**Kick-off: bench-mounted manual tube bender**

Pipe fitters, railing makers and repair shops bend small tube in ones and twos. A powered machine doesn't pay for them, and bending over the knee kinks the tube. We want a hand-operated bender that bolts to a steel bench. Plan on 3,000 a year.

**Work**
- Cold-bends round steel, stainless, copper and aluminium tube, 10 to 25 mm outside diameter, wall 0.8 to 2 mm, in seven sizes. Design the tool with its 25 mm tooling first. The other six sets must fit the same tool.
- Design case: 25 x 2 mm mild steel, yield 300 MPa.
- Any angle up to 180 degrees in one pull, without moving the tube.
- Centre-line radius at most 125 mm for 25 mm tube and 55 mm for 10 mm tube.
- Flattening at most 10% of the diameter.

**User and bench**
- One person, pulling at most 600 N by hand.
- Bolts to benches already drilled for four M10 bolts on a 102 mm square. The user supplies the bolts.
- No part of the tool may reach more than 900 mm from the centre of that square, because of the neighbouring bench.
- At most 13 kg with one set of tooling fitted, as one person carries it to the bench.
- Comes apart by hand into pieces no longer than 550 mm, for the case.
- Change of tube size within five minutes, with ordinary spanners.

**Life**
- 20,000 full bends of the design-case tube, in unheated workshops with grit and metal dust. An occasional greasing is all the care it will get.

**Cost**
- Factory cost of 140 euros at most, with the 25 mm tooling.

Processes and suppliers are open.

**Design reasoning**

**What the heaviest tube demands**

The plastic section modulus of 25 x 2 mm tube is (25³ − 21³)/6 = 1,061 mm³. At 300 MPa it bends at 318 N m. I add 30% for hardening and friction and design for 415 N m.

At 600 N that needs a lever of 415/600 = 0.69 m. With the roller screwed hard up, the torque rises to an estimated 472 N m. A grip 738 mm out would then take 640 N, so its middle sits 828 mm from the pivot, and the handle ends at 888 mm.

**The die stands still and the roller travels**

One option is a turning die that draws the tube past a fixed shoe. The shoe would stand outside the tube, more than 120 mm from the pivot, and the base would have to reach that far and carry its thrust.

I choose a standing die with a roller swung round it on a lever. The roller's thrust then closes through lever, post and die. The base only takes torque and the hand's pull, and stays 124 mm square. A geared drive would cut the hand force, but the cost aim rules it out, since a plain lever is long enough.

**The die and its stop**

The groove floor has a radius of 97 mm, so 25 mm tube bends at 109.5 mm on its centre line. The groove is 26 mm wide and 15.5 mm deep, and so holds more than half the tube. A 180 degree bend needs only half a disc. Cut from solid steel, a half disc of 112.5 mm radius and 47 mm height would weigh 7.3 kg before machining. I cast it in ductile iron with a 12 mm web and two 32 mm windows.

The die must not turn under load, yet must lift off. A key in the 28 mm bore would see 415/0.014 = 30 kN. Instead a lug under the die meets a block on the base at a mean radius of about 46 mm, which gives 9 kN. They overlap by 8 mm in height. The lever's eye rests on the hub and keeps the die down.

**Holding the tube's tail**

A ring hook on the die's straight face stops the tail swinging out. With an estimated arm of 22 mm it pulls 415/0.022 = 19 kN, and I design for 20 kN. The hook is 15 mm alloy steel plate, hardened. An M14 bolt holds it, and the plain shank crosses the joint: 20,000/154 = 130 MPa in shear.

**Setting the roller for every size**

I allow 100 mm across for the 10 mm die, which keeps that tube's centre line inside a 50 mm radius. The roller must therefore move in and out by some 70 mm. An eccentric would need half of that as its offset, and would have to be locked against the thrust. A screw does it in line.

The roller sits in a fork under the lever, and its bolt slides in a slot. An M18 x 2.5 screw is fixed in the fork, and a thumb wheel on it bears against a block on the lever. The lead angle is 2.8 degrees, so the setting holds itself. The roller axis moves from 75 to 147 mm from the post.

The outer stop is also the setting for 25 mm tube. The roller then stands 6 mm clear and presses √(147² − 141²) = 41.6 mm ahead of the bend. Its thrust is 318/0.0416 = 7.6 kN. Screwed hard up, the lead falls to about 21 mm and the thrust rises to some 15 kN. Users will do that, so I take 16 kN as the load case.

**Lever and post under 16 kN**

The thrust acts at tube height, about 48 mm below the middle of the lever's slotted section. That is 760 N m, or about 160 MPa. Direct tension adds 18 MPa and the sideways pull some 36 MPa. The total of about 215 MPa is below the 300 MPa yield of ductile iron at this thickness, leaving out notches and fatigue.

On the post, the same pull acts 21 mm below the foot of the eye: 336 N m, or 250 MPa at the foot of the 23.9 mm seat, and a little more just above it. The post is quenched and tempered 42CrMo4.

The slot has 0.2 mm of play on the roller bolt, while the wheel's sleeve has 0.6 mm in the block. The roller's side push of 3 kN thus reaches the lever through the bolt before it can bend the screw.

**A handle that fits the case**

Lever and handle in one would be 910 mm long. A steel stub is pressed into the lever, and a 32 x 3 mm tube slides 75 mm over its end. Each pull works at the press fit, whose seat is only 30 mm deep, so a set screw stands in a groove of the stub and keeps it from creeping out.

On a plain sliding fit, a careless pull outward could draw the extension off, and the user may fall. An M6 thumb screw therefore goes through the top of the tube into the stub. A pull of 600 N puts 600/20 = 30 MPa of shear on it, and it still holds when slack. On top, its holes lie where the sideways pull hardly stresses tube and stub. A spring button would have to go down through the 3 mm wall before it let go, further than a thumb can press it.

**Making 3,000 a year**

- Base, die, lever and carriage are sand-cast in ductile iron, then milled and painted. They have at least 1.5 degrees of draft, and 2.5 mm of stock on machined faces, less where these are drafted.
- Post, roller, roller bolt, screw, thumb wheel and stub are turned from bar. The roller is hardened and its bore ground. The stub is cross-drilled and tapped for the thumb screw.
- The hook is laser-cut, and its edges are rounded on the mill.
- The extension is sawn from drawn tube, drilled and powder-coated. The grip is moulded in TPE.
- The M14 x 65 hook bolt, M10 thin nut, two M6 set screws, the M6 keeper screw with its dog point and the M6 x 12 thumb screw are bought.

To save cost, the pivots are plain greased faces so far, without bushes.

**Order of assembly**

1. Press the post into the base from below, up to its collar.
2. Bolt the hook to the die, grease the post and lower the die onto it.
3. Press the stub into the lever with its cross hole upright, and tighten its set screw.
4. Lock the screw in the carriage and run on the thumb wheel. Feed the screw's tail into the stub and fit the keeper screw.
5. Put the greased roller in the fork, drop the bolt through and fit the nut.
6. Lower the lever onto the post.
7. Push the grip on the extension, and the extension on the stub. Put in the thumb screw.

**Check against the brief**

- **Tube range:** the 25 mm set is designed. The carriage has the travel for the smallest die; the other six sets are still to be designed. Stainless hardens more than the design case, so its torque and hand force are still to be worked out.
- **180 degrees in one pull:** to be tested. The lever sweeps 186 degrees in a bend. Play in the hook and springback use up some of the groove, so the last few degrees form over its rounded exit. If that dents the tube, the groove must run on further. There is no angle scale.
- **Radius:** met for 25 mm tube at 109.5 mm (limit 125). The 10 mm die is planned within 50 mm.
- **Flattening:** to be tested, with the thinnest walls first. The roller's groove is only 4 mm deep, in exchange for thick flanges, so it supports just the outer part of the tube, and must be cut deeper if the test exceeds 10%. The hook will mark the heaviest tube; whether the buyer accepts that is still to be asked.
- **Hand force:** not shown yet. It is 415/0.828 = 501 N at the design torque, and 472/0.828 = 570 N with the roller screwed hard up. As this is an estimate only 5% under the limit, the pull must still be measured with the roller in that setting. Above 600 N, a stop must keep the roller from being screwed hard up.
- **Bench bolts:** met, with 11 mm holes on a 102 mm square.
- **Reach:** met, 888 mm of 900.
- **Mass:** about 11.3 kg by estimate; to be weighed.
- **Packed length:** met. The longest piece is the extension with its grip, 524 mm of 550; the lever with its stub measures 462 mm. The thumb screw comes out by hand, and goes back into the bare stub so that it isn't lost. If the user forgets to put it through the extension, a careless pull outward can still draw that off, so the instructions must call for the screw before the first bend, and a catch that closes by itself is still to be found.
- **Size change:** to be timed. Lever and die lift off by hand. The roller needs one 16 mm spanner, as the slot's recess holds the bolt's head.
- **Life:** to be tested. The lever's fillets yield locally when the roller is screwed hard up, so they need larger radii and a fatigue sum. The eye's edge pressure, an estimated 65 MPa at the outer stop and twice that hard up, is high for an unbushed pivot: it needs a bush or a longer eye. No seal keeps grit out, so the test must include it.
- **Cost:** not costed. Near-shape castings, plain pivots and standard screws serve it. Quotes must be set against the 140 euros before release.

design.py (build123d, millimetres) builds the pieces and their assembly, and ends with product, the parts list, where each made piece names the folder of its shop programs. Its other words: bodies: what moves as one, the first standing still; joins: how the copies of a body hold; joints: a tree, each at 0 in the pose drawn; after: joints that move first; holds_by: the pair that keeps a setting, or hand, or load; lifts_off: kept on by its weight, or free to be pulled out; stops: copies that meet at the end of a range; couples: gears, screws, belts and cables; order: each copy with the way it comes from, and how far; show: about six seconds of the product at work; stands: false if it is held, hung or bolted down; mounted: what a wall, door or bench holds; yearly: how many are made in a year; spec: the ratings, loads, sizes and flows of such a product; tolerances: datums, sizes and fits that matter, by piece.

FILE: design.py
"""Bench-mounted tube bender, fitted with the die and roller for 25 mm tube."""
from math import asin, degrees, hypot, radians, sqrt, tan

from build123d import *


TUBE_D = 25  # both grooves and the hook take round tube of 25 mm outside diameter (EN 10305)
GROOVE_R = TUBE_D / 2 + 0.5
GROOVE_Z = 64  # height of the tube's axis; die, lever and carriage have their origins at this height
DRAFT, STOCK = 1.5, 2.5  # sand castings: draft, and stock on faces that are machined
CAST_R, BLEND_R, EDGE_R = 3, 2, 1.5  # corners of the castings
PLAY, SLIP, TIGHT = 0.1, 0.05, 0.06  # on the shaft: running fits, which are greased, clamped seats and press fits
CHAMFER, THREAD_CHAMFER = 1, 1.5  # turned ends

# Base
BASE_W, BASE_R, PLATE_T = 124, 11, 15
BOLT_PITCH, BOLT_HOLE = 102, 11  # for the user's M10 bench bolts (ISO 273), whose heads bear on the pads
PAD_D, PAD_Z = 20, 18
BOSS_D, BOSS_Z, BOSS_DRAFT = 68, 38, 5
STOP_W, STOP_FROM, STOP_Z = 22, 18, 46  # the stop block's width and inner end
STOP_R, STOP_CLEAR_Z = 59, 29  # its outer end is rounded about the post, so that the carriage passes it with the smallest die

# Post
EYE_BORE, POST_H = 24, 121  # the well above the post holds the eye's grease
DIE_BORE, DIE_LEAD = 28, 8  # a cone between the two seats leads the die on
ROOT_BORE, ROOT_LEAD = 30, 3  # press fit in the boss
COLLAR_D, COLLAR_H, COLLAR_BORE, COLLAR_DEPTH = 35, 4, 36, 5  # under the base

# Die and hook
DIE_R, BEND_R = 112.5, 97  # rim, and floor of the groove
RIM_H, RIM_R, WEB_T, WEB_R = 35, 98, 12, 85
HUB_D, HUB_Z, HUB_SEAM, EXIT_R = 51, BOSS_Z - GROOVE_Z, 0.5, 2  # the groove's exit is rounded for overbending
REST_D, EYE_Z = 40, 21  # the lever's eye rests on this collar of the hub and holds the die down
WINDOW_D, WINDOW_R, WINDOW_ANGLE = 32, 60, 33
LUG_W, LUG_R = 22, 59  # the lug is faced flush with the hub's foot
HOOK_BOLT_D, HOOK_BOLT_L, HOOK_BOLT_Y = 14, 65, 64
HOOK_BOLT_AF, HOOK_BOLT_HEAD, HOOK_BOLT_PITCH, HOOK_BOLT_THREAD = 21, 8.8, 2, 34  # ISO 4014, class 8.8
SHANK_HOLE, SHANK_DEPTH = 14.2, 18  # the bolt's plain shank reaches into the die and takes the hook's pull
BOLT_BOSS_D, BOLT_BOSS_L, TAP_DEPTH, TAP_DRILL_DEPTH = 28, 75, 54, 58
FACE_FROM = HUB_D / 2 + 0.5  # the straight side is milled from here outward
HOOK_T, HOOK_R, HOOK_TAIL_R, HOOK_EDGE_R, HOOK_BOLT_HOLE = 15, 21, 16, 1.5, 14.5
HOOK_HOLE, HOOK_MOUTH_R = 26, 3  # one mouth leads the tube in, the other bears it
HOOK_SPAN = BEND_R + GROOVE_R - HOOK_BOLT_Y  # the hole is in line with the groove
DIE_POSE = -3  # the die turns freely on the post until its lug meets the stop block

# Lever
LEVER_W, LEVER_L, TOP_R = 45, 232, 2
TOP_Z, RELIEF_Z, SLIDE_Z = 65, 44, 32
SLIDE_FROM, SLIDE_TO, RAMP = 38, 177, 5
BLOCK_X, SOCKET_FROM, SOCKET_TO = 211, 206, 251
SLOT_FROM, SLOT_TO, SLOT_W, RECESS_TO, RECESS_W, RECESS_H = 37, 148, 16.1, 153, 28, 5  # the slot guides the bolt and takes the roller's side push
RIB_W, RIB_ROOT_W = 24, 40  # a rib under both reliefs, flush with the slide, carries the moment of the roller's thrust
RUNOUT_X, RUNOUT_R = 24, 10  # the slide runs out in this radius at the eye, and into the thumb wheel's seat
THROUGH_FROM, SLOT_FLOOR = 75, 42  # a web under the slot's inner end stops the roller at the rim of the smallest die (100 across)
SLEEVE_BORE, SEAT_BORE, SEAT_FROM = 25, 28, 221  # for the thumb wheel's sleeve and the stub
SET_D, SET_PITCH, SET_L, SET_KEY = 6, 1, 8, 3  # ISO 4026 set screws, put in from below
KEEPER_X, KEEPER_Z, SPOT_D = 213, -21, 10  # the keeper screw is tightened on a spot face under the block
KEEPER_L, KEEPER_HEAD_D, KEEPER_HEAD_H, KEEPER_SLOT, DOG_D, DOG_L = 10, 8, 3.1, 1.2, 4, 3  # DIN 922, pan head with dog point

# Carriage, roller and roller bolt
ROLLER_D, ROLLER_H, AXLE_BORE = 46, 31.6, 16
ROLLER_X, ROLLER_WAIST, ROLLER_EDGE_R = 138, 19, 2
FORK_W, FORK_GAP, FORK_LOW, FORK_TOP = 43, 32, -25.5, SLIDE_Z - 0.4
FORK_NOSE, NOSE_W, CHEEK_FROM, THROAT_X, THROAT_R, FORK_BACK = 16, 18, -4, 27, 2, 36
LOW_NOSE = 13  # the lower cheek is shorter, to pass the stop block
NECK_D, NECK_X, NECK_SET_X = 28, 47, 42  # set screw
HEAD_AF, HEAD_H, HEAD_FACE_D, CROWN_D, CROWN_H = 27, 10, 24, 17, 0.5
AXLE_L = TOP_Z - RECESS_H + FORK_GAP / 2  # the nut clamps the lower cheek to the shank's shoulder, so the carriage still slides
STEP_BORE, STEP_L, RELIEF_D, RELIEF_L = 11, 6, 8, 3
NUT_D, NUT_PITCH, NUT_THREAD_L = 10, 1.5, 8  # with a small die, the tip clears bench bolts and washers to 12 high
THREAD_FROM = AXLE_L + STEP_L + RELIEF_L
NUT_AF, NUT_H = 16, 5  # ISO 4035

# Adjusting screw and thumb wheel
SCREW_D, SCREW_PITCH, SCREW_L = 18, 2.5, 105  # M18
SPIGOT_BORE, SPIGOT_L = 12, 19  # the shoulder round the spigot takes the thrust
WHEEL_D, WHEEL_T = 46, 12  # the rim is knurled
SLEEVE_L, KEEP_D, KEEP_W = 14, 21, 4.6  # the keeper screw's dog stands in the sleeve's groove
SLEEVE_D = SLEEVE_BORE - 0.6  # the wheel floats on its seat, so that the side push doesn't bend the screw

# Handle
STUB_TIGHT = 0.07  # the stub's press fit carries the hand's pull
STUB_D, STUB_L, TAIL_BORE, STUB_HOLE_L = SEAT_BORE + STUB_TIGHT, 143, 18.5, 82  # the hole for the screw's tail
STUB_LEAD, STUB_LEAD_L = 0.5, 2  # leads the stub into its press fit
LOCK_X, LOCK_D, LOCK_W = 234, 25.5, 6.5  # a set screw stands in this groove, so that the stub can't work out of its seat
LOCK_FROM, LOCK_TO = LOCK_X - SEAT_FROM - LOCK_W / 2, LOCK_X - SEAT_FROM + LOCK_W / 2
PIN_D, PIN_L = 25.6, 75  # the extension slips over this reduced end and comes off for packing
PIPE_D, PIPE_WALL, PIPE_L = 32, 3, 520  # cold-drawn tube (EN 10305-2)
CATCH_X, CATCH_HOLE = 30, 6.6  # a thumb screw through the extension, this far from its mouth, holds it on the stub
THUMB_L, THUMB_HEAD_D, THUMB_RIM, THUMB_NECK_D, THUMB_H = 12, 24, 5, 12, 15  # DIN 464
GRIP_L, GRIP_D, GRIP_WAIST, GRIP_END = 120, 38, 36, 4
GRIP_BORE, GRIP_DRAFT = PIPE_D - 0.4, 0.5  # the bore narrows toward the closed end, and stretches over the pipe
GRIP_RIBS, GRIP_LIP_D, GRIP_LIP_L, GRIP_BLEND, GRIP_EDGE_R = 7, 41, 8, 6, 2

UP = (Align.CENTER, Align.CENTER, Align.MIN)
DOWN = (Align.CENTER, Align.CENTER, Align.MAX)
SLOPE = tan(radians(DRAFT))


def drill(d, depth):
    """A drilled hole from z = 0 down, with its 140 degree point."""
    with BuildPart() as p:
        Cylinder(d / 2, depth, align=DOWN)
        with Locations((0, 0, -depth)):
            Cone(0, d / 2, d / 2 * tan(radians(20)), align=DOWN)
    return p.part


def hexagon(af, height, face_d):
    """A bolt head or nut on z = 0, chamfered at 30 degrees."""
    drop = (af - face_d / 2) * tan(radians(30))
    with BuildPart() as p:
        with BuildSketch():
            RegularPolygon(af / 2, 6, major_radius=False)
        extrude(amount=height)
        with BuildSketch(Plane.XZ):
            Polygon((face_d / 2, height), (af, height - drop), (af, height), align=None)
        revolve(axis=Axis.Z, mode=Mode.SUBTRACT)
    return p.part


def drafted_round(plane, d, start, end):
    """A round boss along the plane's normal, with both ends drafted from the parting at y = 0."""
    with BuildPart() as p:
        with BuildSketch(Plane(plane.origin, plane.z_dir, (0, 1, 0))):
            with Locations(((start + end) / 2, 0)):
                Rectangle(end - start, 2 * d)
        extrude(amount=d, both=True, taper=DRAFT)
        with Locations(plane.offset(start)):
            Cylinder(d / 2, end - start, align=UP, mode=Mode.INTERSECT)
    return p.part


def base_casting():
    with BuildPart() as p:
        with BuildSketch(Plane.XY.offset(-STOCK)):
            RectangleRounded(BASE_W, BASE_W, BASE_R)
        extrude(amount=PLATE_T + STOCK, taper=DRAFT)
        with BuildSketch(Plane.XY.offset(-STOCK)):  # the stop block, flush with the plate's far side
            with Locations((-STOCK, STOP_FROM)):
                Rectangle(STOP_W + STOCK, BASE_W / 2 - STOP_FROM, align=Align.MIN)
        extrude(amount=STOP_Z + 2 * STOCK, taper=DRAFT)
        with BuildSketch(Plane.XY.offset(PLATE_T)):
            Circle(BOSS_D / 2)
        extrude(amount=BOSS_Z + STOCK - PLATE_T, taper=BOSS_DRAFT)
        for radius, on_rim in ((CAST_R, False), (EDGE_R, True)):  # the roots of boss and block, then the plate's rim
            middles = [(e, e @ 0.5) for e in edges()]
            fillet([e for e, m in middles if PLATE_T - 1 < m.Z < BOSS_Z and (max(abs(m.X), abs(m.Y)) > BOLT_PITCH / 2) == on_rim], radius)
        with BuildSketch(Plane.XY.offset(PLATE_T - EDGE_R)):
            with GridLocations(BOLT_PITCH, BOLT_PITCH, 2, 2):
                Circle(PAD_D / 2)
        extrude(amount=PAD_Z + STOCK - PLATE_T + EDGE_R, taper=BOSS_DRAFT)
    return p.part


def make_base():
    with BuildPart() as p:
        add(base_casting())
        split(bisect_by=Plane.XY)
        split(bisect_by=Plane.XY.offset(STOP_Z), keep=Keep.BOTTOM)
        with BuildSketch(Plane.XY.offset(STOP_CLEAR_Z)):
            Circle(BASE_W)
            Circle(STOP_R, mode=Mode.SUBTRACT)
        extrude(amount=STOP_Z, mode=Mode.SUBTRACT)
        with BuildSketch(Plane.XY.offset(BOSS_Z)):  # the die's seat and the stop face
            Circle(BOSS_D / 2)
            Rectangle(BOSS_D / 2, BASE_W / 2, align=(Align.MAX, Align.MIN))
        extrude(amount=STOP_Z - BOSS_Z, mode=Mode.SUBTRACT)
        with Locations((0, 0, PAD_Z)), GridLocations(BOLT_PITCH, BOLT_PITCH, 2, 2):
            Cylinder(PAD_D / 2, STOCK, align=UP, mode=Mode.SUBTRACT)
            Hole(BOLT_HOLE / 2)
        with Locations(-Plane.XY):
            CounterBoreHole(ROOT_BORE / 2, COLLAR_BORE / 2, COLLAR_DEPTH)
    return p.part


def make_post():
    eye, die, root = (EYE_BORE - PLAY) / 2, (DIE_BORE - PLAY) / 2, (ROOT_BORE + TIGHT) / 2
    with BuildPart() as p:
        Cylinder(eye, POST_H, align=UP)
        for radius, above, end, lead in ((die, eye, GROOVE_Z + EYE_Z, DIE_LEAD), (root, die, BOSS_Z, ROOT_LEAD)):
            Cylinder(radius, end - lead, align=UP)
            with Locations((0, 0, end)):
                Cone(radius, above, lead, align=DOWN)
        with Locations((0, 0, COLLAR_DEPTH)):
            Cylinder(COLLAR_D / 2, COLLAR_H, align=DOWN)
        split(bisect_by=Plane.XY.offset(COLLAR_DEPTH - COLLAR_H))
        chamfer(edges().sort_by(Axis.Z)[-1], CHAMFER)
    return p.part


def die_casting():
    """The die with its groove filled."""
    top, low, web, rest = RIM_H / 2, HUB_Z - STOCK, WEB_T / 2, EYE_Z + STOCK
    seam = HUB_D / 2 - web * SLOPE
    with BuildSketch(Plane.XZ) as hub:
        Polygon((0, low), (HUB_D / 2 + low * SLOPE, low), (HUB_D / 2, 0), (seam, web), (seam - HUB_SEAM, web), (HUB_D / 2 - HUB_SEAM - top * SLOPE, top),
                (REST_D / 2, top), (REST_D / 2 - (rest - top) * SLOPE, rest), (0, rest), align=None)
        fillet([v for v in vertices() if v.Y == top], BLEND_R)
    with BuildPart() as p:
        with BuildSketch(Plane.XZ):
            Polygon((0, 0), (DIE_R, 0), (DIE_R - top * SLOPE, top), (RIM_R, top), (WEB_R, web), (0, web), align=None)
            mirror(about=Plane.XZ)
            fillet([v for v in vertices() if v.X > RIM_R + CAST_R and v.Y], EDGE_R)
            add(hub.sketch_local)
            fillet([v for v in vertices() if v.X > 0 and abs(v.Y) == web], CAST_R)
        revolve(axis=Axis.Z)
        with BuildSketch():  # the lug that meets the stop block
            with Locations((0, -LUG_R / 2)):
                RectangleRounded(2 * LUG_W, LUG_R, CAST_R)
        extrude(amount=-low, dir=(0, 0, -1), taper=DRAFT)
        fillet(edges(Select.NEW), BLEND_R)
        with Locations((0, HOOK_BOLT_Y)):  # the boss for the hook's bolt runs into the rim
            Cylinder(BOLT_BOSS_D / 2, 2 * BOLT_BOSS_L, rotation=(0, 90, 0))
        fillet(edges(Select.NEW), BLEND_R)
        with BuildSketch(Plane.XZ):  # the straight side, drafted both ways
            Polygon((-STOCK, 0), (DIE_R * SLOPE - STOCK, DIE_R), (-DIE_R, DIE_R), (-DIE_R, -DIE_R), (DIE_R * SLOPE - STOCK, -DIE_R), align=None)
        extrude(amount=DIE_R, both=True, mode=Mode.SUBTRACT)
        revolve(hub.sketch, Axis.Z)
        with BuildSketch(), PolarLocations(WINDOW_R, 2, -WINDOW_ANGLE, 4 * WINDOW_ANGLE):
            Circle(WINDOW_D / 2)
        extrude(amount=web, both=True, taper=-2 * DRAFT, mode=Mode.SUBTRACT)
    return p.part


def make_die():
    with BuildPart() as p:
        add(die_casting())
        split(bisect_by=Plane.XY.offset(HUB_Z))
        split(bisect_by=Plane.XY.offset(EYE_Z), keep=Keep.BOTTOM)
        with BuildSketch(Plane.XZ):
            with Locations((BEND_R + GROOVE_R + RIM_H / 2, 0)):
                SlotCenterToCenter(RIM_H, 2 * GROOVE_R)
        revolve(axis=Axis.Z, mode=Mode.SUBTRACT)
        with Locations((0, FACE_FROM + DIE_R / 2), (0, -FACE_FROM - DIE_R / 2)):  # the hook's seat and the lug's face
            Box(2 * STOCK, DIE_R, DIE_R, align=(Align.MAX, Align.CENTER, Align.CENTER), mode=Mode.SUBTRACT)
        exit_edges = faces().filter_by(Plane.YZ).sort_by(Axis.Y)[0].edges()
        fillet([e for e in exit_edges if (e @ 0.5).Y < 1 - BEND_R and abs((e @ 0.5).Z) < GROOVE_R + PLAY], EXIT_R)
        Hole(DIE_BORE / 2)
        with Locations(Plane((0, HOOK_BOLT_Y, 0), z_dir=(-1, 0, 0))):
            Hole(HOOK_BOLT_D / 2, TAP_DEPTH)
            add(drill(SHANK_HOLE, SHANK_DEPTH), mode=Mode.SUBTRACT)
            add(drill(HOOK_BOLT_D - HOOK_BOLT_PITCH, TAP_DRILL_DEPTH), mode=Mode.SUBTRACT)
    return p.part


def hook_outline():
    """Round both ends, with the bolt at the origin."""
    lean = degrees(asin((HOOK_R - HOOK_TAIL_R) / HOOK_SPAN))
    with BuildSketch() as s:
        with BuildLine():
            tail = CenterArc((0, 0), HOOK_TAIL_R, 90 + lean, 180 - 2 * lean)
            ring = CenterArc((HOOK_SPAN, 0), HOOK_R, -90 - lean, 180 + 2 * lean)
            Line(tail @ 1, ring @ 0)
            Line(ring @ 1, tail @ 0)
        make_face()
    return s.sketch


def make_hook():
    with BuildPart() as p:
        with BuildSketch():
            add(hook_outline())
        extrude(amount=HOOK_T)
        fillet(faces().filter_by(Plane.XY).edges(), HOOK_EDGE_R)
        with Locations((HOOK_SPAN, 0)):
            Hole(HOOK_HOLE / 2)
        fillet(edges(Select.LAST).filter_by(GeomType.CIRCLE), HOOK_MOUTH_R)
        Hole(HOOK_BOLT_HOLE / 2)
    return p.part


def lever_rib():
    """From the eye to the block, and down that to the socket."""
    slide, seat, root = SLIDE_Z - STOCK, SOCKET_FROM - STOCK, RELIEF_Z + BLEND_R
    with BuildPart() as p:
        with BuildSketch(Plane.XZ):
            Polygon((0, slide), (seat, slide), (seat, 0), (SEAT_FROM, 0), (SEAT_FROM, root), (0, root), align=None)
            fillet([v for v in vertices() if v.X == seat and v.Y], 2 * CAST_R)
        extrude(amount=RIB_W / 2, both=True, taper=DRAFT)
        with BuildSketch(Plane.YZ):
            Polygon((0, SLIDE_Z), (RIB_W / 2, slide + RIB_W / 2 * SLOPE), (RIB_ROOT_W / 2, root), (0, root), align=None)
            mirror(about=Plane.YZ)
        extrude(amount=SEAT_FROM)
    return p.part


def lever_casting():
    top, slide, half = TOP_Z + STOCK, SLIDE_Z - STOCK, LEVER_W / 2
    with BuildPart() as p:
        with BuildSketch(Plane.XZ):
            Polygon((-LEVER_W, RELIEF_Z), (SLIDE_FROM - RAMP, RELIEF_Z), (SLIDE_FROM, slide), (SLIDE_TO, slide), (SLIDE_TO, RELIEF_Z), (BLOCK_X, RELIEF_Z),
                    (BLOCK_X, -half), (LEVER_L, -half), (LEVER_L, top), (-LEVER_W, top), align=None)
            fillet([v for v in vertices() if v.X > 0 and v.Y == RELIEF_Z], CAST_R)
        extrude(amount=half, both=True, taper=DRAFT)
        fillet([e for f in faces().filter_by(Plane.XZ) for e in f.edges() if e.center().X > -half and 0 < e.center().Z < TOP_Z], EDGE_R)
        for plane in (Plane.XY, Plane((0, 0, 0), (0, 0, 1), (1, 0, 0))):  # round at the eye and under the block
            with BuildSketch(plane), Locations((LEVER_L / 2, 0)):
                SlotCenterToCenter(LEVER_L, LEVER_W)
            extrude(amount=2 * LEVER_L, both=True, mode=Mode.INTERSECT)
        add(drafted_round(Plane.XY, LEVER_W, EYE_Z - STOCK, TOP_Z))
        fillet([e for e in edges(Select.NEW) if (e @ 0.5).X > 1], CAST_R)
        add(drafted_round(Plane.YZ, LEVER_W, SOCKET_FROM - STOCK, SOCKET_TO + STOCK))
        fillet([e for e in edges(Select.NEW) if (e @ 0.5).Z > 1], CAST_R)
        add(lever_rib())
        fillet(edges(Select.NEW), CAST_R)
    return p.part


def make_lever():
    with BuildPart() as p:
        add(lever_casting())
        split(bisect_by=Plane.XY.offset(TOP_Z), keep=Keep.BOTTOM)
        split(bisect_by=Plane.YZ.offset(SOCKET_TO), keep=Keep.BOTTOM)
        fillet(faces().sort_by(Axis.Z)[-1].edges(), TOP_R)
        chamfer(faces().sort_by(Axis.X)[-1].edges(), CHAMFER)
        with BuildSketch(Plane.XZ):  # the eye's foot, the carriage's slide and the thumb wheel's seat
            Polygon((-LEVER_W, -LEVER_W), (SOCKET_FROM, -LEVER_W), (SOCKET_FROM, SLIDE_Z), (RUNOUT_X, SLIDE_Z), (RUNOUT_X, EYE_Z), (-LEVER_W, EYE_Z), align=None)
            fillet(vertices().group_by(Axis.Y)[-1], RUNOUT_R)
        extrude(amount=LEVER_W, both=True, mode=Mode.SUBTRACT)
        for start, end, width, floor in ((THROUGH_FROM, SLOT_TO, SLOT_W, SLIDE_Z), (SLOT_FROM, SLOT_TO, SLOT_W, SLOT_FLOOR), (SLOT_FROM, RECESS_TO, RECESS_W, TOP_Z - RECESS_H)):
            with BuildSketch(Plane.XY.offset(floor)), Locations(((start + end) / 2, 0)):
                SlotCenterToCenter(end - start, width)
            extrude(amount=TOP_Z - floor, mode=Mode.SUBTRACT)
        Hole(EYE_BORE / 2)
        with Locations(Plane.YZ.offset(SOCKET_TO)):
            CounterBoreHole(SLEEVE_BORE / 2, SEAT_BORE / 2, SOCKET_TO - SEAT_FROM, SOCKET_TO - SOCKET_FROM)
        with Locations(Plane((KEEPER_X, 0, -LEVER_W / 2), z_dir=(0, 0, -1))):
            CounterBoreHole(SET_D / 2, SPOT_D / 2, LEVER_W / 2 + KEEPER_Z, LEVER_W / 2)
        with Locations((LOCK_X, 0)):
            Cylinder(SET_D / 2, LEVER_W, align=DOWN, mode=Mode.SUBTRACT)
    return p.part


def carriage_casting():
    top, low, half = FORK_TOP + STOCK, FORK_LOW - STOCK, FORK_W / 2
    with BuildPart() as p:
        with BuildSketch():  # both ends are drafted, and the cheeks narrow toward the die
            Polygon((-FORK_NOSE, 0), (FORK_BACK, 0), (FORK_BACK - half * SLOPE, half), (CHEEK_FROM, half), (NOSE_W / 2 * SLOPE - FORK_NOSE, NOSE_W / 2), align=None)
            mirror(about=Plane.XZ)
            fillet([v for v in vertices() if v.Y], EDGE_R)
        extrude(amount=FORK_W, both=True)
        with BuildSketch(Plane.XZ):
            with Locations((0, (top + low) / 2)):
                Rectangle(2 * NECK_X, top - low)
            with Locations((THROAT_X - STOCK, 0)):
                RectangleRounded(2 * NECK_X, FORK_GAP - 2 * STOCK, CAST_R, align=(Align.MAX, Align.CENTER), mode=Mode.SUBTRACT)
            with Locations((-LOW_NOSE, 0)):
                Rectangle(NECK_X, NECK_X, align=Align.MAX, mode=Mode.SUBTRACT)
        extrude(amount=FORK_W, both=True, taper=DRAFT, mode=Mode.INTERSECT)
        add(drafted_round(Plane.YZ, NECK_D, THROAT_X, NECK_X + STOCK))
        fillet(edges(Select.NEW), BLEND_R)
    return p.part


def make_carriage():
    with BuildPart() as p:
        add(carriage_casting())
        with BuildSketch(Plane.XZ):  # top, underside, gap and the neck's end are milled
            with Locations((0, (FORK_TOP + FORK_LOW) / 2)):
                Rectangle(2 * NECK_X, FORK_TOP - FORK_LOW)
            RectangleRounded(2 * THROAT_X, FORK_GAP, THROAT_R, mode=Mode.SUBTRACT)
        extrude(amount=FORK_W, both=True, mode=Mode.INTERSECT)
        Cylinder(AXLE_BORE / 2, FORK_TOP, align=UP, mode=Mode.SUBTRACT)
        Hole(STEP_BORE / 2)
        with Locations(Plane.YZ.offset(NECK_X)):
            Hole(SPIGOT_BORE / 2, NECK_X - THROAT_X)
        with Locations((NECK_SET_X, 0)):
            Cylinder(SET_D / 2, NECK_D, align=DOWN, mode=Mode.SUBTRACT)
    return p.part

def make_roller():
    with BuildPart() as p:
        Cylinder(ROLLER_D / 2, ROLLER_H)
        chamfer(edges().filter_by(GeomType.CIRCLE), CHAMFER / 2)
        Torus(ROLLER_WAIST + GROOVE_R, GROOVE_R, mode=Mode.SUBTRACT)
        fillet(edges(Select.NEW).filter_by(Plane.XY), ROLLER_EDGE_R)
        Hole(AXLE_BORE / 2)
    return p.part


def make_roller_bolt():
    with BuildPart() as p:
        Cylinder((AXLE_BORE - PLAY) / 2, AXLE_L, align=DOWN)
        chamfer(edges().sort_by(Axis.Z)[0], CHAMFER / 2)
        Cylinder((STEP_BORE - SLIP) / 2, AXLE_L + STEP_L, align=DOWN)
        Cylinder(RELIEF_D / 2, THREAD_FROM, align=DOWN)
        with Locations((0, 0, -THREAD_FROM)):
            Cylinder(NUT_D / 2, NUT_THREAD_L, align=DOWN)
        chamfer(edges().sort_by(Axis.Z)[0], THREAD_CHAMFER)
        add(hexagon(HEAD_AF, HEAD_H, HEAD_FACE_D))
        Cylinder(CROWN_D / 2, HEAD_H + CROWN_H, align=UP)
    return p.part

def make_screw():
    with BuildPart() as p:
        Cylinder(SCREW_D / 2, SCREW_L, align=UP)
        chamfer(edges().sort_by(Axis.Z)[-1], THREAD_CHAMFER)
        Cylinder((SPIGOT_BORE - SLIP) / 2, SPIGOT_L, align=DOWN)
        chamfer(edges().sort_by(Axis.Z)[0], CHAMFER)
    return p.part


def make_thumb_wheel():
    with BuildPart() as p:
        Cylinder(WHEEL_D / 2, WHEEL_T, align=DOWN)
        chamfer(edges().filter_by(GeomType.CIRCLE), CHAMFER)
        Cylinder(SLEEVE_D / 2, SLEEVE_L, align=UP)
        with BuildSketch(Plane.XZ), Locations((KEEP_D / 2, KEEPER_X - SOCKET_FROM)):
            Rectangle(KEEP_W, KEEP_W, align=(Align.MIN, Align.CENTER))
        revolve(axis=Axis.Z, mode=Mode.SUBTRACT)
        Hole(SCREW_D / 2)
    return p.part


def make_stub():
    with BuildPart() as p:
        Cylinder(LOCK_D / 2, STUB_L, align=UP)
        for start, end in ((0, LOCK_FROM), (LOCK_TO, STUB_L)):  # before and behind the groove, each with its lead-in
            with Locations((0, 0, start)):
                Cone(STUB_D / 2 - STUB_LEAD, STUB_D / 2, STUB_LEAD_L, align=UP)
            with Locations((0, 0, end)):
                Cylinder(STUB_D / 2, end - start - STUB_LEAD_L, align=DOWN)
        with Locations((0, 0, STUB_L)):
            Cylinder(PIN_D / 2, PIN_L, align=UP)
        chamfer(edges().sort_by(Axis.Z)[-1], CHAMFER)
        with Locations((0, 0, STUB_L + CATCH_X)):  # tapped right through for the thumb screw
            Cylinder(SET_D / 2, STUB_D, rotation=(0, 90, 0), mode=Mode.SUBTRACT)
        with Locations(-Plane.XY):
            add(drill(TAIL_BORE, STUB_HOLE_L), mode=Mode.SUBTRACT)
    return p.part


def make_extension():
    with BuildPart() as p:
        Cylinder(PIPE_D / 2, PIPE_L, align=UP)
        chamfer(edges().sort_by(Axis.Z)[0], CHAMFER / 2)
        chamfer(edges().sort_by(Axis.Z)[-1], CHAMFER)
        Hole(PIPE_D / 2 - PIPE_WALL)
        with Locations(Plane((0, 0, CATCH_X), z_dir=(-1, 0, 0))):  # on top, for the thumb screw
            Cylinder(CATCH_HOLE / 2, PIPE_D, align=UP, mode=Mode.SUBTRACT)
    return p.part


def grip_body():
    """The grip's outside: a lip at the mouth, then swelling ribs up to the closed end."""
    pitch = (GRIP_L - GRIP_LIP_L) / GRIP_RIBS
    with BuildPart() as p:
        with BuildSketch(Plane.XZ):
            with BuildLine():
                Polyline((GRIP_WAIST / 2, GRIP_L), (0, GRIP_L), (0, 0), (GRIP_LIP_D / 2, 0), (GRIP_WAIST / 2, GRIP_LIP_L))
                for z in (GRIP_LIP_L + i * pitch for i in range(GRIP_RIBS)):
                    ThreePointArc((GRIP_WAIST / 2, z), (GRIP_D / 2, z + pitch / 2), (GRIP_WAIST / 2, z + pitch))
            make_face()
            fillet([v for v in vertices() if v.X > 1 and 1 < v.Y < GRIP_L - 1], GRIP_BLEND)
            fillet([v for v in vertices() if v.X > 1 and not 1 < v.Y < GRIP_L - 1], GRIP_EDGE_R)
        revolve(axis=Axis.Z)
    return p.part


def grip_core():
    with BuildPart() as p:
        with BuildSketch():
            Circle(GRIP_BORE / 2)
        extrude(amount=GRIP_L - GRIP_END, taper=GRIP_DRAFT)
        fillet(edges().sort_by(Axis.Z)[-1], CHAMFER)
    return p.part


def make_grip():
    with BuildPart() as p:
        add(grip_body())
        add(grip_core(), mode=Mode.SUBTRACT)
    return p.part


def make_hook_bolt():
    with BuildPart() as p:
        Cylinder(HOOK_BOLT_D / 2, HOOK_BOLT_L, align=DOWN)
        add(hexagon(HOOK_BOLT_AF, HOOK_BOLT_HEAD, HOOK_BOLT_AF - CHAMFER))
    return p.part


def make_lock_nut():
    with BuildPart() as p:
        add(hexagon(NUT_AF, NUT_H, NUT_AF - CHAMFER))
        Hole(NUT_D / 2)
    return p.part


def make_set_screw():
    with BuildPart() as p:
        Cylinder(SET_D / 2, SET_L, align=DOWN)
        with BuildSketch():
            RegularPolygon(SET_KEY / 2, 6, major_radius=False)
        extrude(amount=-SET_KEY, mode=Mode.SUBTRACT)
    return p.part


def make_keeper_screw():
    with BuildPart() as p:
        Cylinder(KEEPER_HEAD_D / 2, KEEPER_HEAD_H, align=UP)
        Cylinder(SET_D / 2, KEEPER_L - DOG_L, align=DOWN)
        Cylinder(DOG_D / 2, KEEPER_L, align=DOWN)
        with Locations((0, 0, KEEPER_HEAD_H)):
            Box(KEEPER_HEAD_D, KEEPER_SLOT, KEEPER_HEAD_H / 2, align=DOWN, mode=Mode.SUBTRACT)
    return p.part


def make_thumb_screw():
    with BuildPart() as p:
        Cylinder(SET_D / 2, THUMB_L, align=DOWN)
        Cylinder(THUMB_NECK_D / 2, THUMB_H, align=UP)
        with Locations((0, 0, THUMB_H)):
            Cylinder(THUMB_HEAD_D / 2, THUMB_RIM, align=DOWN)
    return p.part


if __name__ == "__main__":
    lever = Location((0, 0, GROOVE_Z))
    die = lever * Rot(0, 0, DIE_POSE)
    hook = die * Location(Plane((0, HOOK_BOLT_Y, 0), (0, 1, 0), (-1, 0, 0)))
    carriage = lever * Pos(ROLLER_X, 0)
    outward, flipped = Rot(0, 90, 0), Rot(180, 0, 0)
    assembly = Compound(children=[
        Location() * make_base(),  # Base-1
        Location() * make_post(),  # Post-1
        die * make_die(),  # Die-1
        hook * make_hook(),  # Hook-1
        hook * Pos(0, 0, HOOK_T) * Rot(0, 0, 30) * make_hook_bolt(),  # Hook bolt-1
        lever * make_lever(),  # Lever-1
        carriage * make_carriage(),  # Carriage-1
        carriage * make_roller(),  # Roller-1
        carriage * Pos(0, 0, TOP_Z - RECESS_H) * make_roller_bolt(),  # Roller bolt-1
        carriage * Pos(0, 0, FORK_LOW) * flipped * make_lock_nut(),  # Lock nut-1
        carriage * Pos(NECK_X, 0) * outward * make_screw(),  # Adjusting screw-1
        carriage * Pos(NECK_SET_X, 0, (SLIP - SPIGOT_BORE) / 2 - SET_L) * flipped * make_set_screw(),  # Set screw-1
        lever * Pos(KEEPER_X, 0, KEEPER_Z) * flipped * make_keeper_screw(),  # Keeper screw-1
        lever * Pos(SOCKET_FROM, 0) * outward * make_thumb_wheel(),  # Thumb wheel-1
        lever * Pos(SEAT_FROM, 0) * outward * make_stub(),  # Stub-1
        lever * Pos(LOCK_X, 0, -LOCK_D / 2 - SET_L) * flipped * make_set_screw(),  # Set screw-2
        lever * Pos(SEAT_FROM + STUB_L, 0) * outward * make_extension(),  # Extension-1
        lever * Pos(SEAT_FROM + STUB_L + PIPE_L + GRIP_END - GRIP_L, 0) * outward * make_grip(),  # Grip-1
        lever * Pos(SEAT_FROM + STUB_L + CATCH_X, 0, PIPE_D / 2) * make_thumb_screw(),  # Thumb screw-1
    ])

# Travels: the carriage runs in to the web in the slot, and out to the thumb wheel. That outer stop is the setting for 25 mm tube:
# the roller then stands 6 clear of the tube, and presses 41 ahead of the bend.
FEED_OUT = SOCKET_FROM - WHEEL_T - NECK_X - ROLLER_X
FEED_IN = THROUGH_FROM - (SLOT_W - AXLE_BORE + PLAY) / 2 - ROLLER_X
FEED_RATIO = SCREW_PITCH / 360
DIE_STOP, DIE_BACK = -180 - DIE_POSE, 108  # bending drags the die clockwise onto DIE_STOP, where its lug bears on the block
SWING_DIE, SWING_FROM, SWING_TO = -60, -312, 16
BEND_FROM, BEND_TO = -106, -292  # the roller leads by 16 degrees; 6 more make up for the tube's play in the hook and its springback
BEND_END = {"die": DIE_STOP, "swing": BEND_TO}
# 25 x 2 steel tube, in N mm and N, friction included. The thrust is that of a roller screwed hard up to the tube: twice that at the outer stop.
TORQUE, THRUST, HOOK_PULL, HAND_PULL = 415000, 16000, 20000, 570
SIDE_PUSH = TORQUE / ROLLER_X
YELLOW, BLACK = "#f0c032 paint", "#161616 paint"
X, Z = (1, 0, 0), (0, 0, 1)
HOOK_SIDE = list(Vector(-1, 0, 0).rotate(Axis.Z, DIE_POSE))

product = {
    "name": "Bench tube bender",
    "yearly": 3000,
    "pieces": {  # the iron is EN-GJS-500-7 (yield 320 MPa); post and roller bolt are turned from quenched and tempered bar
        "Base": {"folder": "base", "material": "ductile iron", "finish": YELLOW},
        "Post": {"folder": "post", "material": "alloy steel 42CrMo4", "finish": "steel"},
        "Die": {"folder": "die", "material": "ductile iron", "finish": BLACK},
        "Hook": {"folder": "hook", "material": "alloy steel 42CrMo4", "finish": "blackened steel"},
        "Lever": {"folder": "lever", "material": "ductile iron", "finish": YELLOW},
        "Carriage": {"folder": "carriage", "material": "ductile iron", "finish": BLACK},
        "Roller": {"folder": "roller", "material": "alloy steel 42CrMo4", "finish": "blackened steel"},
        "Roller bolt": {"folder": "roller_bolt", "material": "alloy steel 42CrMo4", "finish": "blackened steel",
                        "threads": [{"male": True, "d": NUT_D, "pitch": NUT_PITCH, "from": [0, 0, -THREAD_FROM], "to": [0, 0, -THREAD_FROM - NUT_THREAD_L]}]},
        "Adjusting screw": {"folder": "adjusting_screw", "material": "steel C45", "finish": "blackened steel",
                            "threads": [{"male": True, "d": SCREW_D, "pitch": SCREW_PITCH, "from": [0, 0, 0], "to": [0, 0, SCREW_L]}]},
        "Thumb wheel": {"folder": "thumb_wheel", "material": "steel C45", "finish": "#5c3d34 blackened steel",
                        "threads": [{"male": False, "d": SCREW_D, "pitch": SCREW_PITCH, "from": [0, 0, -WHEEL_T], "to": [0, 0, SLEEVE_L]}]},
        "Stub": {"folder": "stub", "material": "steel C45", "finish": "blackened steel"},
        "Extension": {"folder": "extension", "material": "structural steel S355", "finish": YELLOW},
        "Grip": {"folder": "grip", "material": "TPE", "finish": "black rubber"},
        "Hook bolt": {"bought": f"ISO4014 M{HOOK_BOLT_D}x{HOOK_BOLT_L} class 8.8", "finish": "blackened steel",
                      "threads": [{"male": True, "d": HOOK_BOLT_D, "pitch": HOOK_BOLT_PITCH, "from": [0, 0, HOOK_BOLT_THREAD - HOOK_BOLT_L], "to": [0, 0, -HOOK_BOLT_L]}]},
        "Keeper screw": {"bought": f"DIN922 M{SET_D}x{KEEPER_L} screw with dog point", "finish": "blackened steel",
                         "threads": [{"male": True, "d": SET_D, "pitch": SET_PITCH, "from": [0, 0, 0], "to": [0, 0, DOG_L - KEEPER_L]}]},
        "Thumb screw": {"bought": f"DIN464 M{SET_D}x{THUMB_L} thumb screw", "finish": "blackened steel",
                        "threads": [{"male": True, "d": SET_D, "pitch": SET_PITCH, "from": [0, 0, 0], "to": [0, 0, -THUMB_L]}]},
        "Lock nut": {"bought": f"ISO4035 M{NUT_D}"},
        "Set screw": {"bought": f"ISO4026 M{SET_D}x{SET_L}", "finish": "blackened steel"},
    },
    "bodies": {
        "frame": ["Base-1", "Post-1"],
        "die": ["Die-1", "Hook-1", "Hook bolt-1"],
        "lever": ["Lever-1", "Stub-1", "Set screw-2", "Keeper screw-1", "Extension-1", "Grip-1", "Thumb screw-1"],
        "carriage": ["Carriage-1", "Adjusting screw-1", "Set screw-1", "Roller bolt-1", "Lock nut-1"],
        "roller": ["Roller-1"],
        "wheel": ["Thumb wheel-1"],
    },
    "joins": [["Post-1", "Base-1", "press"], ["Stub-1", "Lever-1", "press"], ["Grip-1", "Extension-1", "press"]],
    "tolerances": {  # both press fits, in H7 bores
        "Post": {"features": [{"at": [(ROOT_BORE + TIGHT) / 2, 0, BOSS_Z / 2], "size": "h7"}]},
        "Stub": {"features": [{"at": [STUB_D / 2, 0, z], "size": "js7"} for z in (LOCK_FROM / 2, SOCKET_TO - SEAT_FROM)]},
    },
    "joints": [
        {"name": "swing", "type": "hinge", "on": "frame", "moves": "lever", "at": [0, 0, GROOVE_Z + RELIEF_Z], "axis": Z, "range": [SWING_FROM, SWING_TO],
         "after": {"die": SWING_DIE}, "lifts_off": True, "holds_by": "hand"},
        {"name": "die", "type": "hinge", "on": "frame", "moves": "die", "at": [0, 0, GROOVE_Z], "axis": Z, "range": [DIE_STOP, DIE_BACK], "after": {"swing": -125}},
        # Over this large die the roller soon meets the rim: feed and wheel have their whole range with the lever turned off it, over the stop block.
        {"name": "feed", "type": "slide", "on": "lever", "moves": "carriage", "at": [ROLLER_X, 0, GROOVE_Z + SLIDE_Z], "axis": X, "range": [FEED_IN, FEED_OUT], "after": BEND_END},
        {"name": "wheel", "type": "hinge", "on": "lever", "moves": "wheel", "at": [KEEPER_X, 0, GROOVE_Z], "axis": X,
         "range": [-FEED_OUT / FEED_RATIO, -FEED_IN / FEED_RATIO], "after": BEND_END},
        {"name": "roll", "type": "hinge", "on": "carriage", "moves": "roller", "at": [ROLLER_X, 0, GROOVE_Z], "axis": Z},
    ],
    "couples": [{"follows": "feed", "drive": "wheel", "ratio": -FEED_RATIO, "between": ["Adjusting screw-1", "Thumb wheel-1"]}],
    "stops": [
        {"joint": "die", "at": DIE_STOP, "between": ["Die-1", "Base-1"]},
        {"joint": "feed", "at": FEED_OUT, "between": ["Carriage-1", "Thumb wheel-1"]},
        {"joint": "feed", "at": FEED_IN, "between": ["Roller bolt-1", "Lever-1"]},
    ],
    "order": [
        {"put": ["Base-1"]},
        {"put": ["Post-1"], "from": [0, 0, -1], "travel": 125},
        {"group": "die", "steps": [
            {"put": ["Die-1"]},
            {"put": ["Hook-1"], "from": HOOK_SIDE, "travel": 30},
            {"put": ["Hook bolt-1"], "from": HOOK_SIDE, "travel": 75}]},
        {"put": ["@die"], "from": Z, "travel": 90},
        {"group": "lever", "steps": [
            {"put": ["Lever-1"]},
            {"put": ["Stub-1"], "from": X, "travel": 50},
            {"put": ["Set screw-2"], "from": [0, 0, -1], "travel": 25},
            {"group": "carriage", "steps": [
                {"put": ["Carriage-1"]},
                {"put": ["Adjusting screw-1"], "from": X, "travel": 30},
                {"put": ["Set screw-1"], "from": [0, 0, -1], "travel": 25},
                {"put": ["Thumb wheel-1"], "from": X, "travel": SCREW_L}]},
            {"put": ["@carriage"], "path": [[-88, 0, 0], [0, 0, -70]]},
            {"put": ["Keeper screw-1"], "from": [0, 0, -1], "travel": 20},
            {"put": ["Roller-1"], "from": [0, -1, 0], "travel": 60},
            {"put": ["Roller bolt-1"], "from": Z, "travel": 115},
            {"put": ["Lock nut-1"], "from": [0, 0, -1], "travel": 30}]},
        {"put": ["@lever"], "from": Z, "travel": 110},
        {"group": "handle", "steps": [{"put": ["Extension-1"]}, {"put": ["Grip-1"], "from": X, "travel": 125}]},
        {"put": ["@handle"], "from": X, "travel": 85},
        {"put": ["Thumb screw-1"], "from": Z, "travel": 25},
    ],
    "show": [
        {"move": {"wheel": -FEED_OUT / FEED_RATIO}, "seconds": 1},
        {"move": {"die": DIE_STOP, "swing": BEND_FROM}, "seconds": 1.5},
        {"move": {"swing": BEND_TO, "roll": (BEND_TO - BEND_FROM) * (BEND_R + TUBE_D) / ROLLER_WAIST}, "seconds": 2.5},
        {"move": {"swing": BEND_FROM, "roll": 0}, "seconds": 1.2},
    ],
    "spec": {
        "size": [950, None, None],
        "mates": [["Base-1", f"holes {BOLT_PITCH}"]],
        "work": [{"drive": "wheel", "by": "finger", "out": "feed", "travel": 63, "newtons": 100}],
        "loads": [  # 25 x 2 steel tube: it presses roller and hook outward, and drags along the die's groove
            {"on": "Grip-1", "newtons": HAND_PULL, "way": [0, -1, 0]},
            {"on": "Roller-1", "newtons": hypot(THRUST, SIDE_PUSH), "way": [THRUST, SIDE_PUSH, 0]},
            {"on": "Hook-1", "newtons": HOOK_PULL, "way": [0, 1, 0], "at": [0, HOOK_BOLT_Y + HOOK_SPAN + HOOK_HOLE / 2, GROOVE_Z]},
            {"on": "Die-1", "newtons": TORQUE / BEND_R, "way": [0, -1, 0], "at": [BEND_R, 0, GROOVE_Z]},
            {"joint": "die", "newton_metres": TORQUE / 1000},  # into the stop block
        ],
    },
    "stands": False,
    "mounted": ["Base-1"],  # by four bench bolts, which the user supplies
}
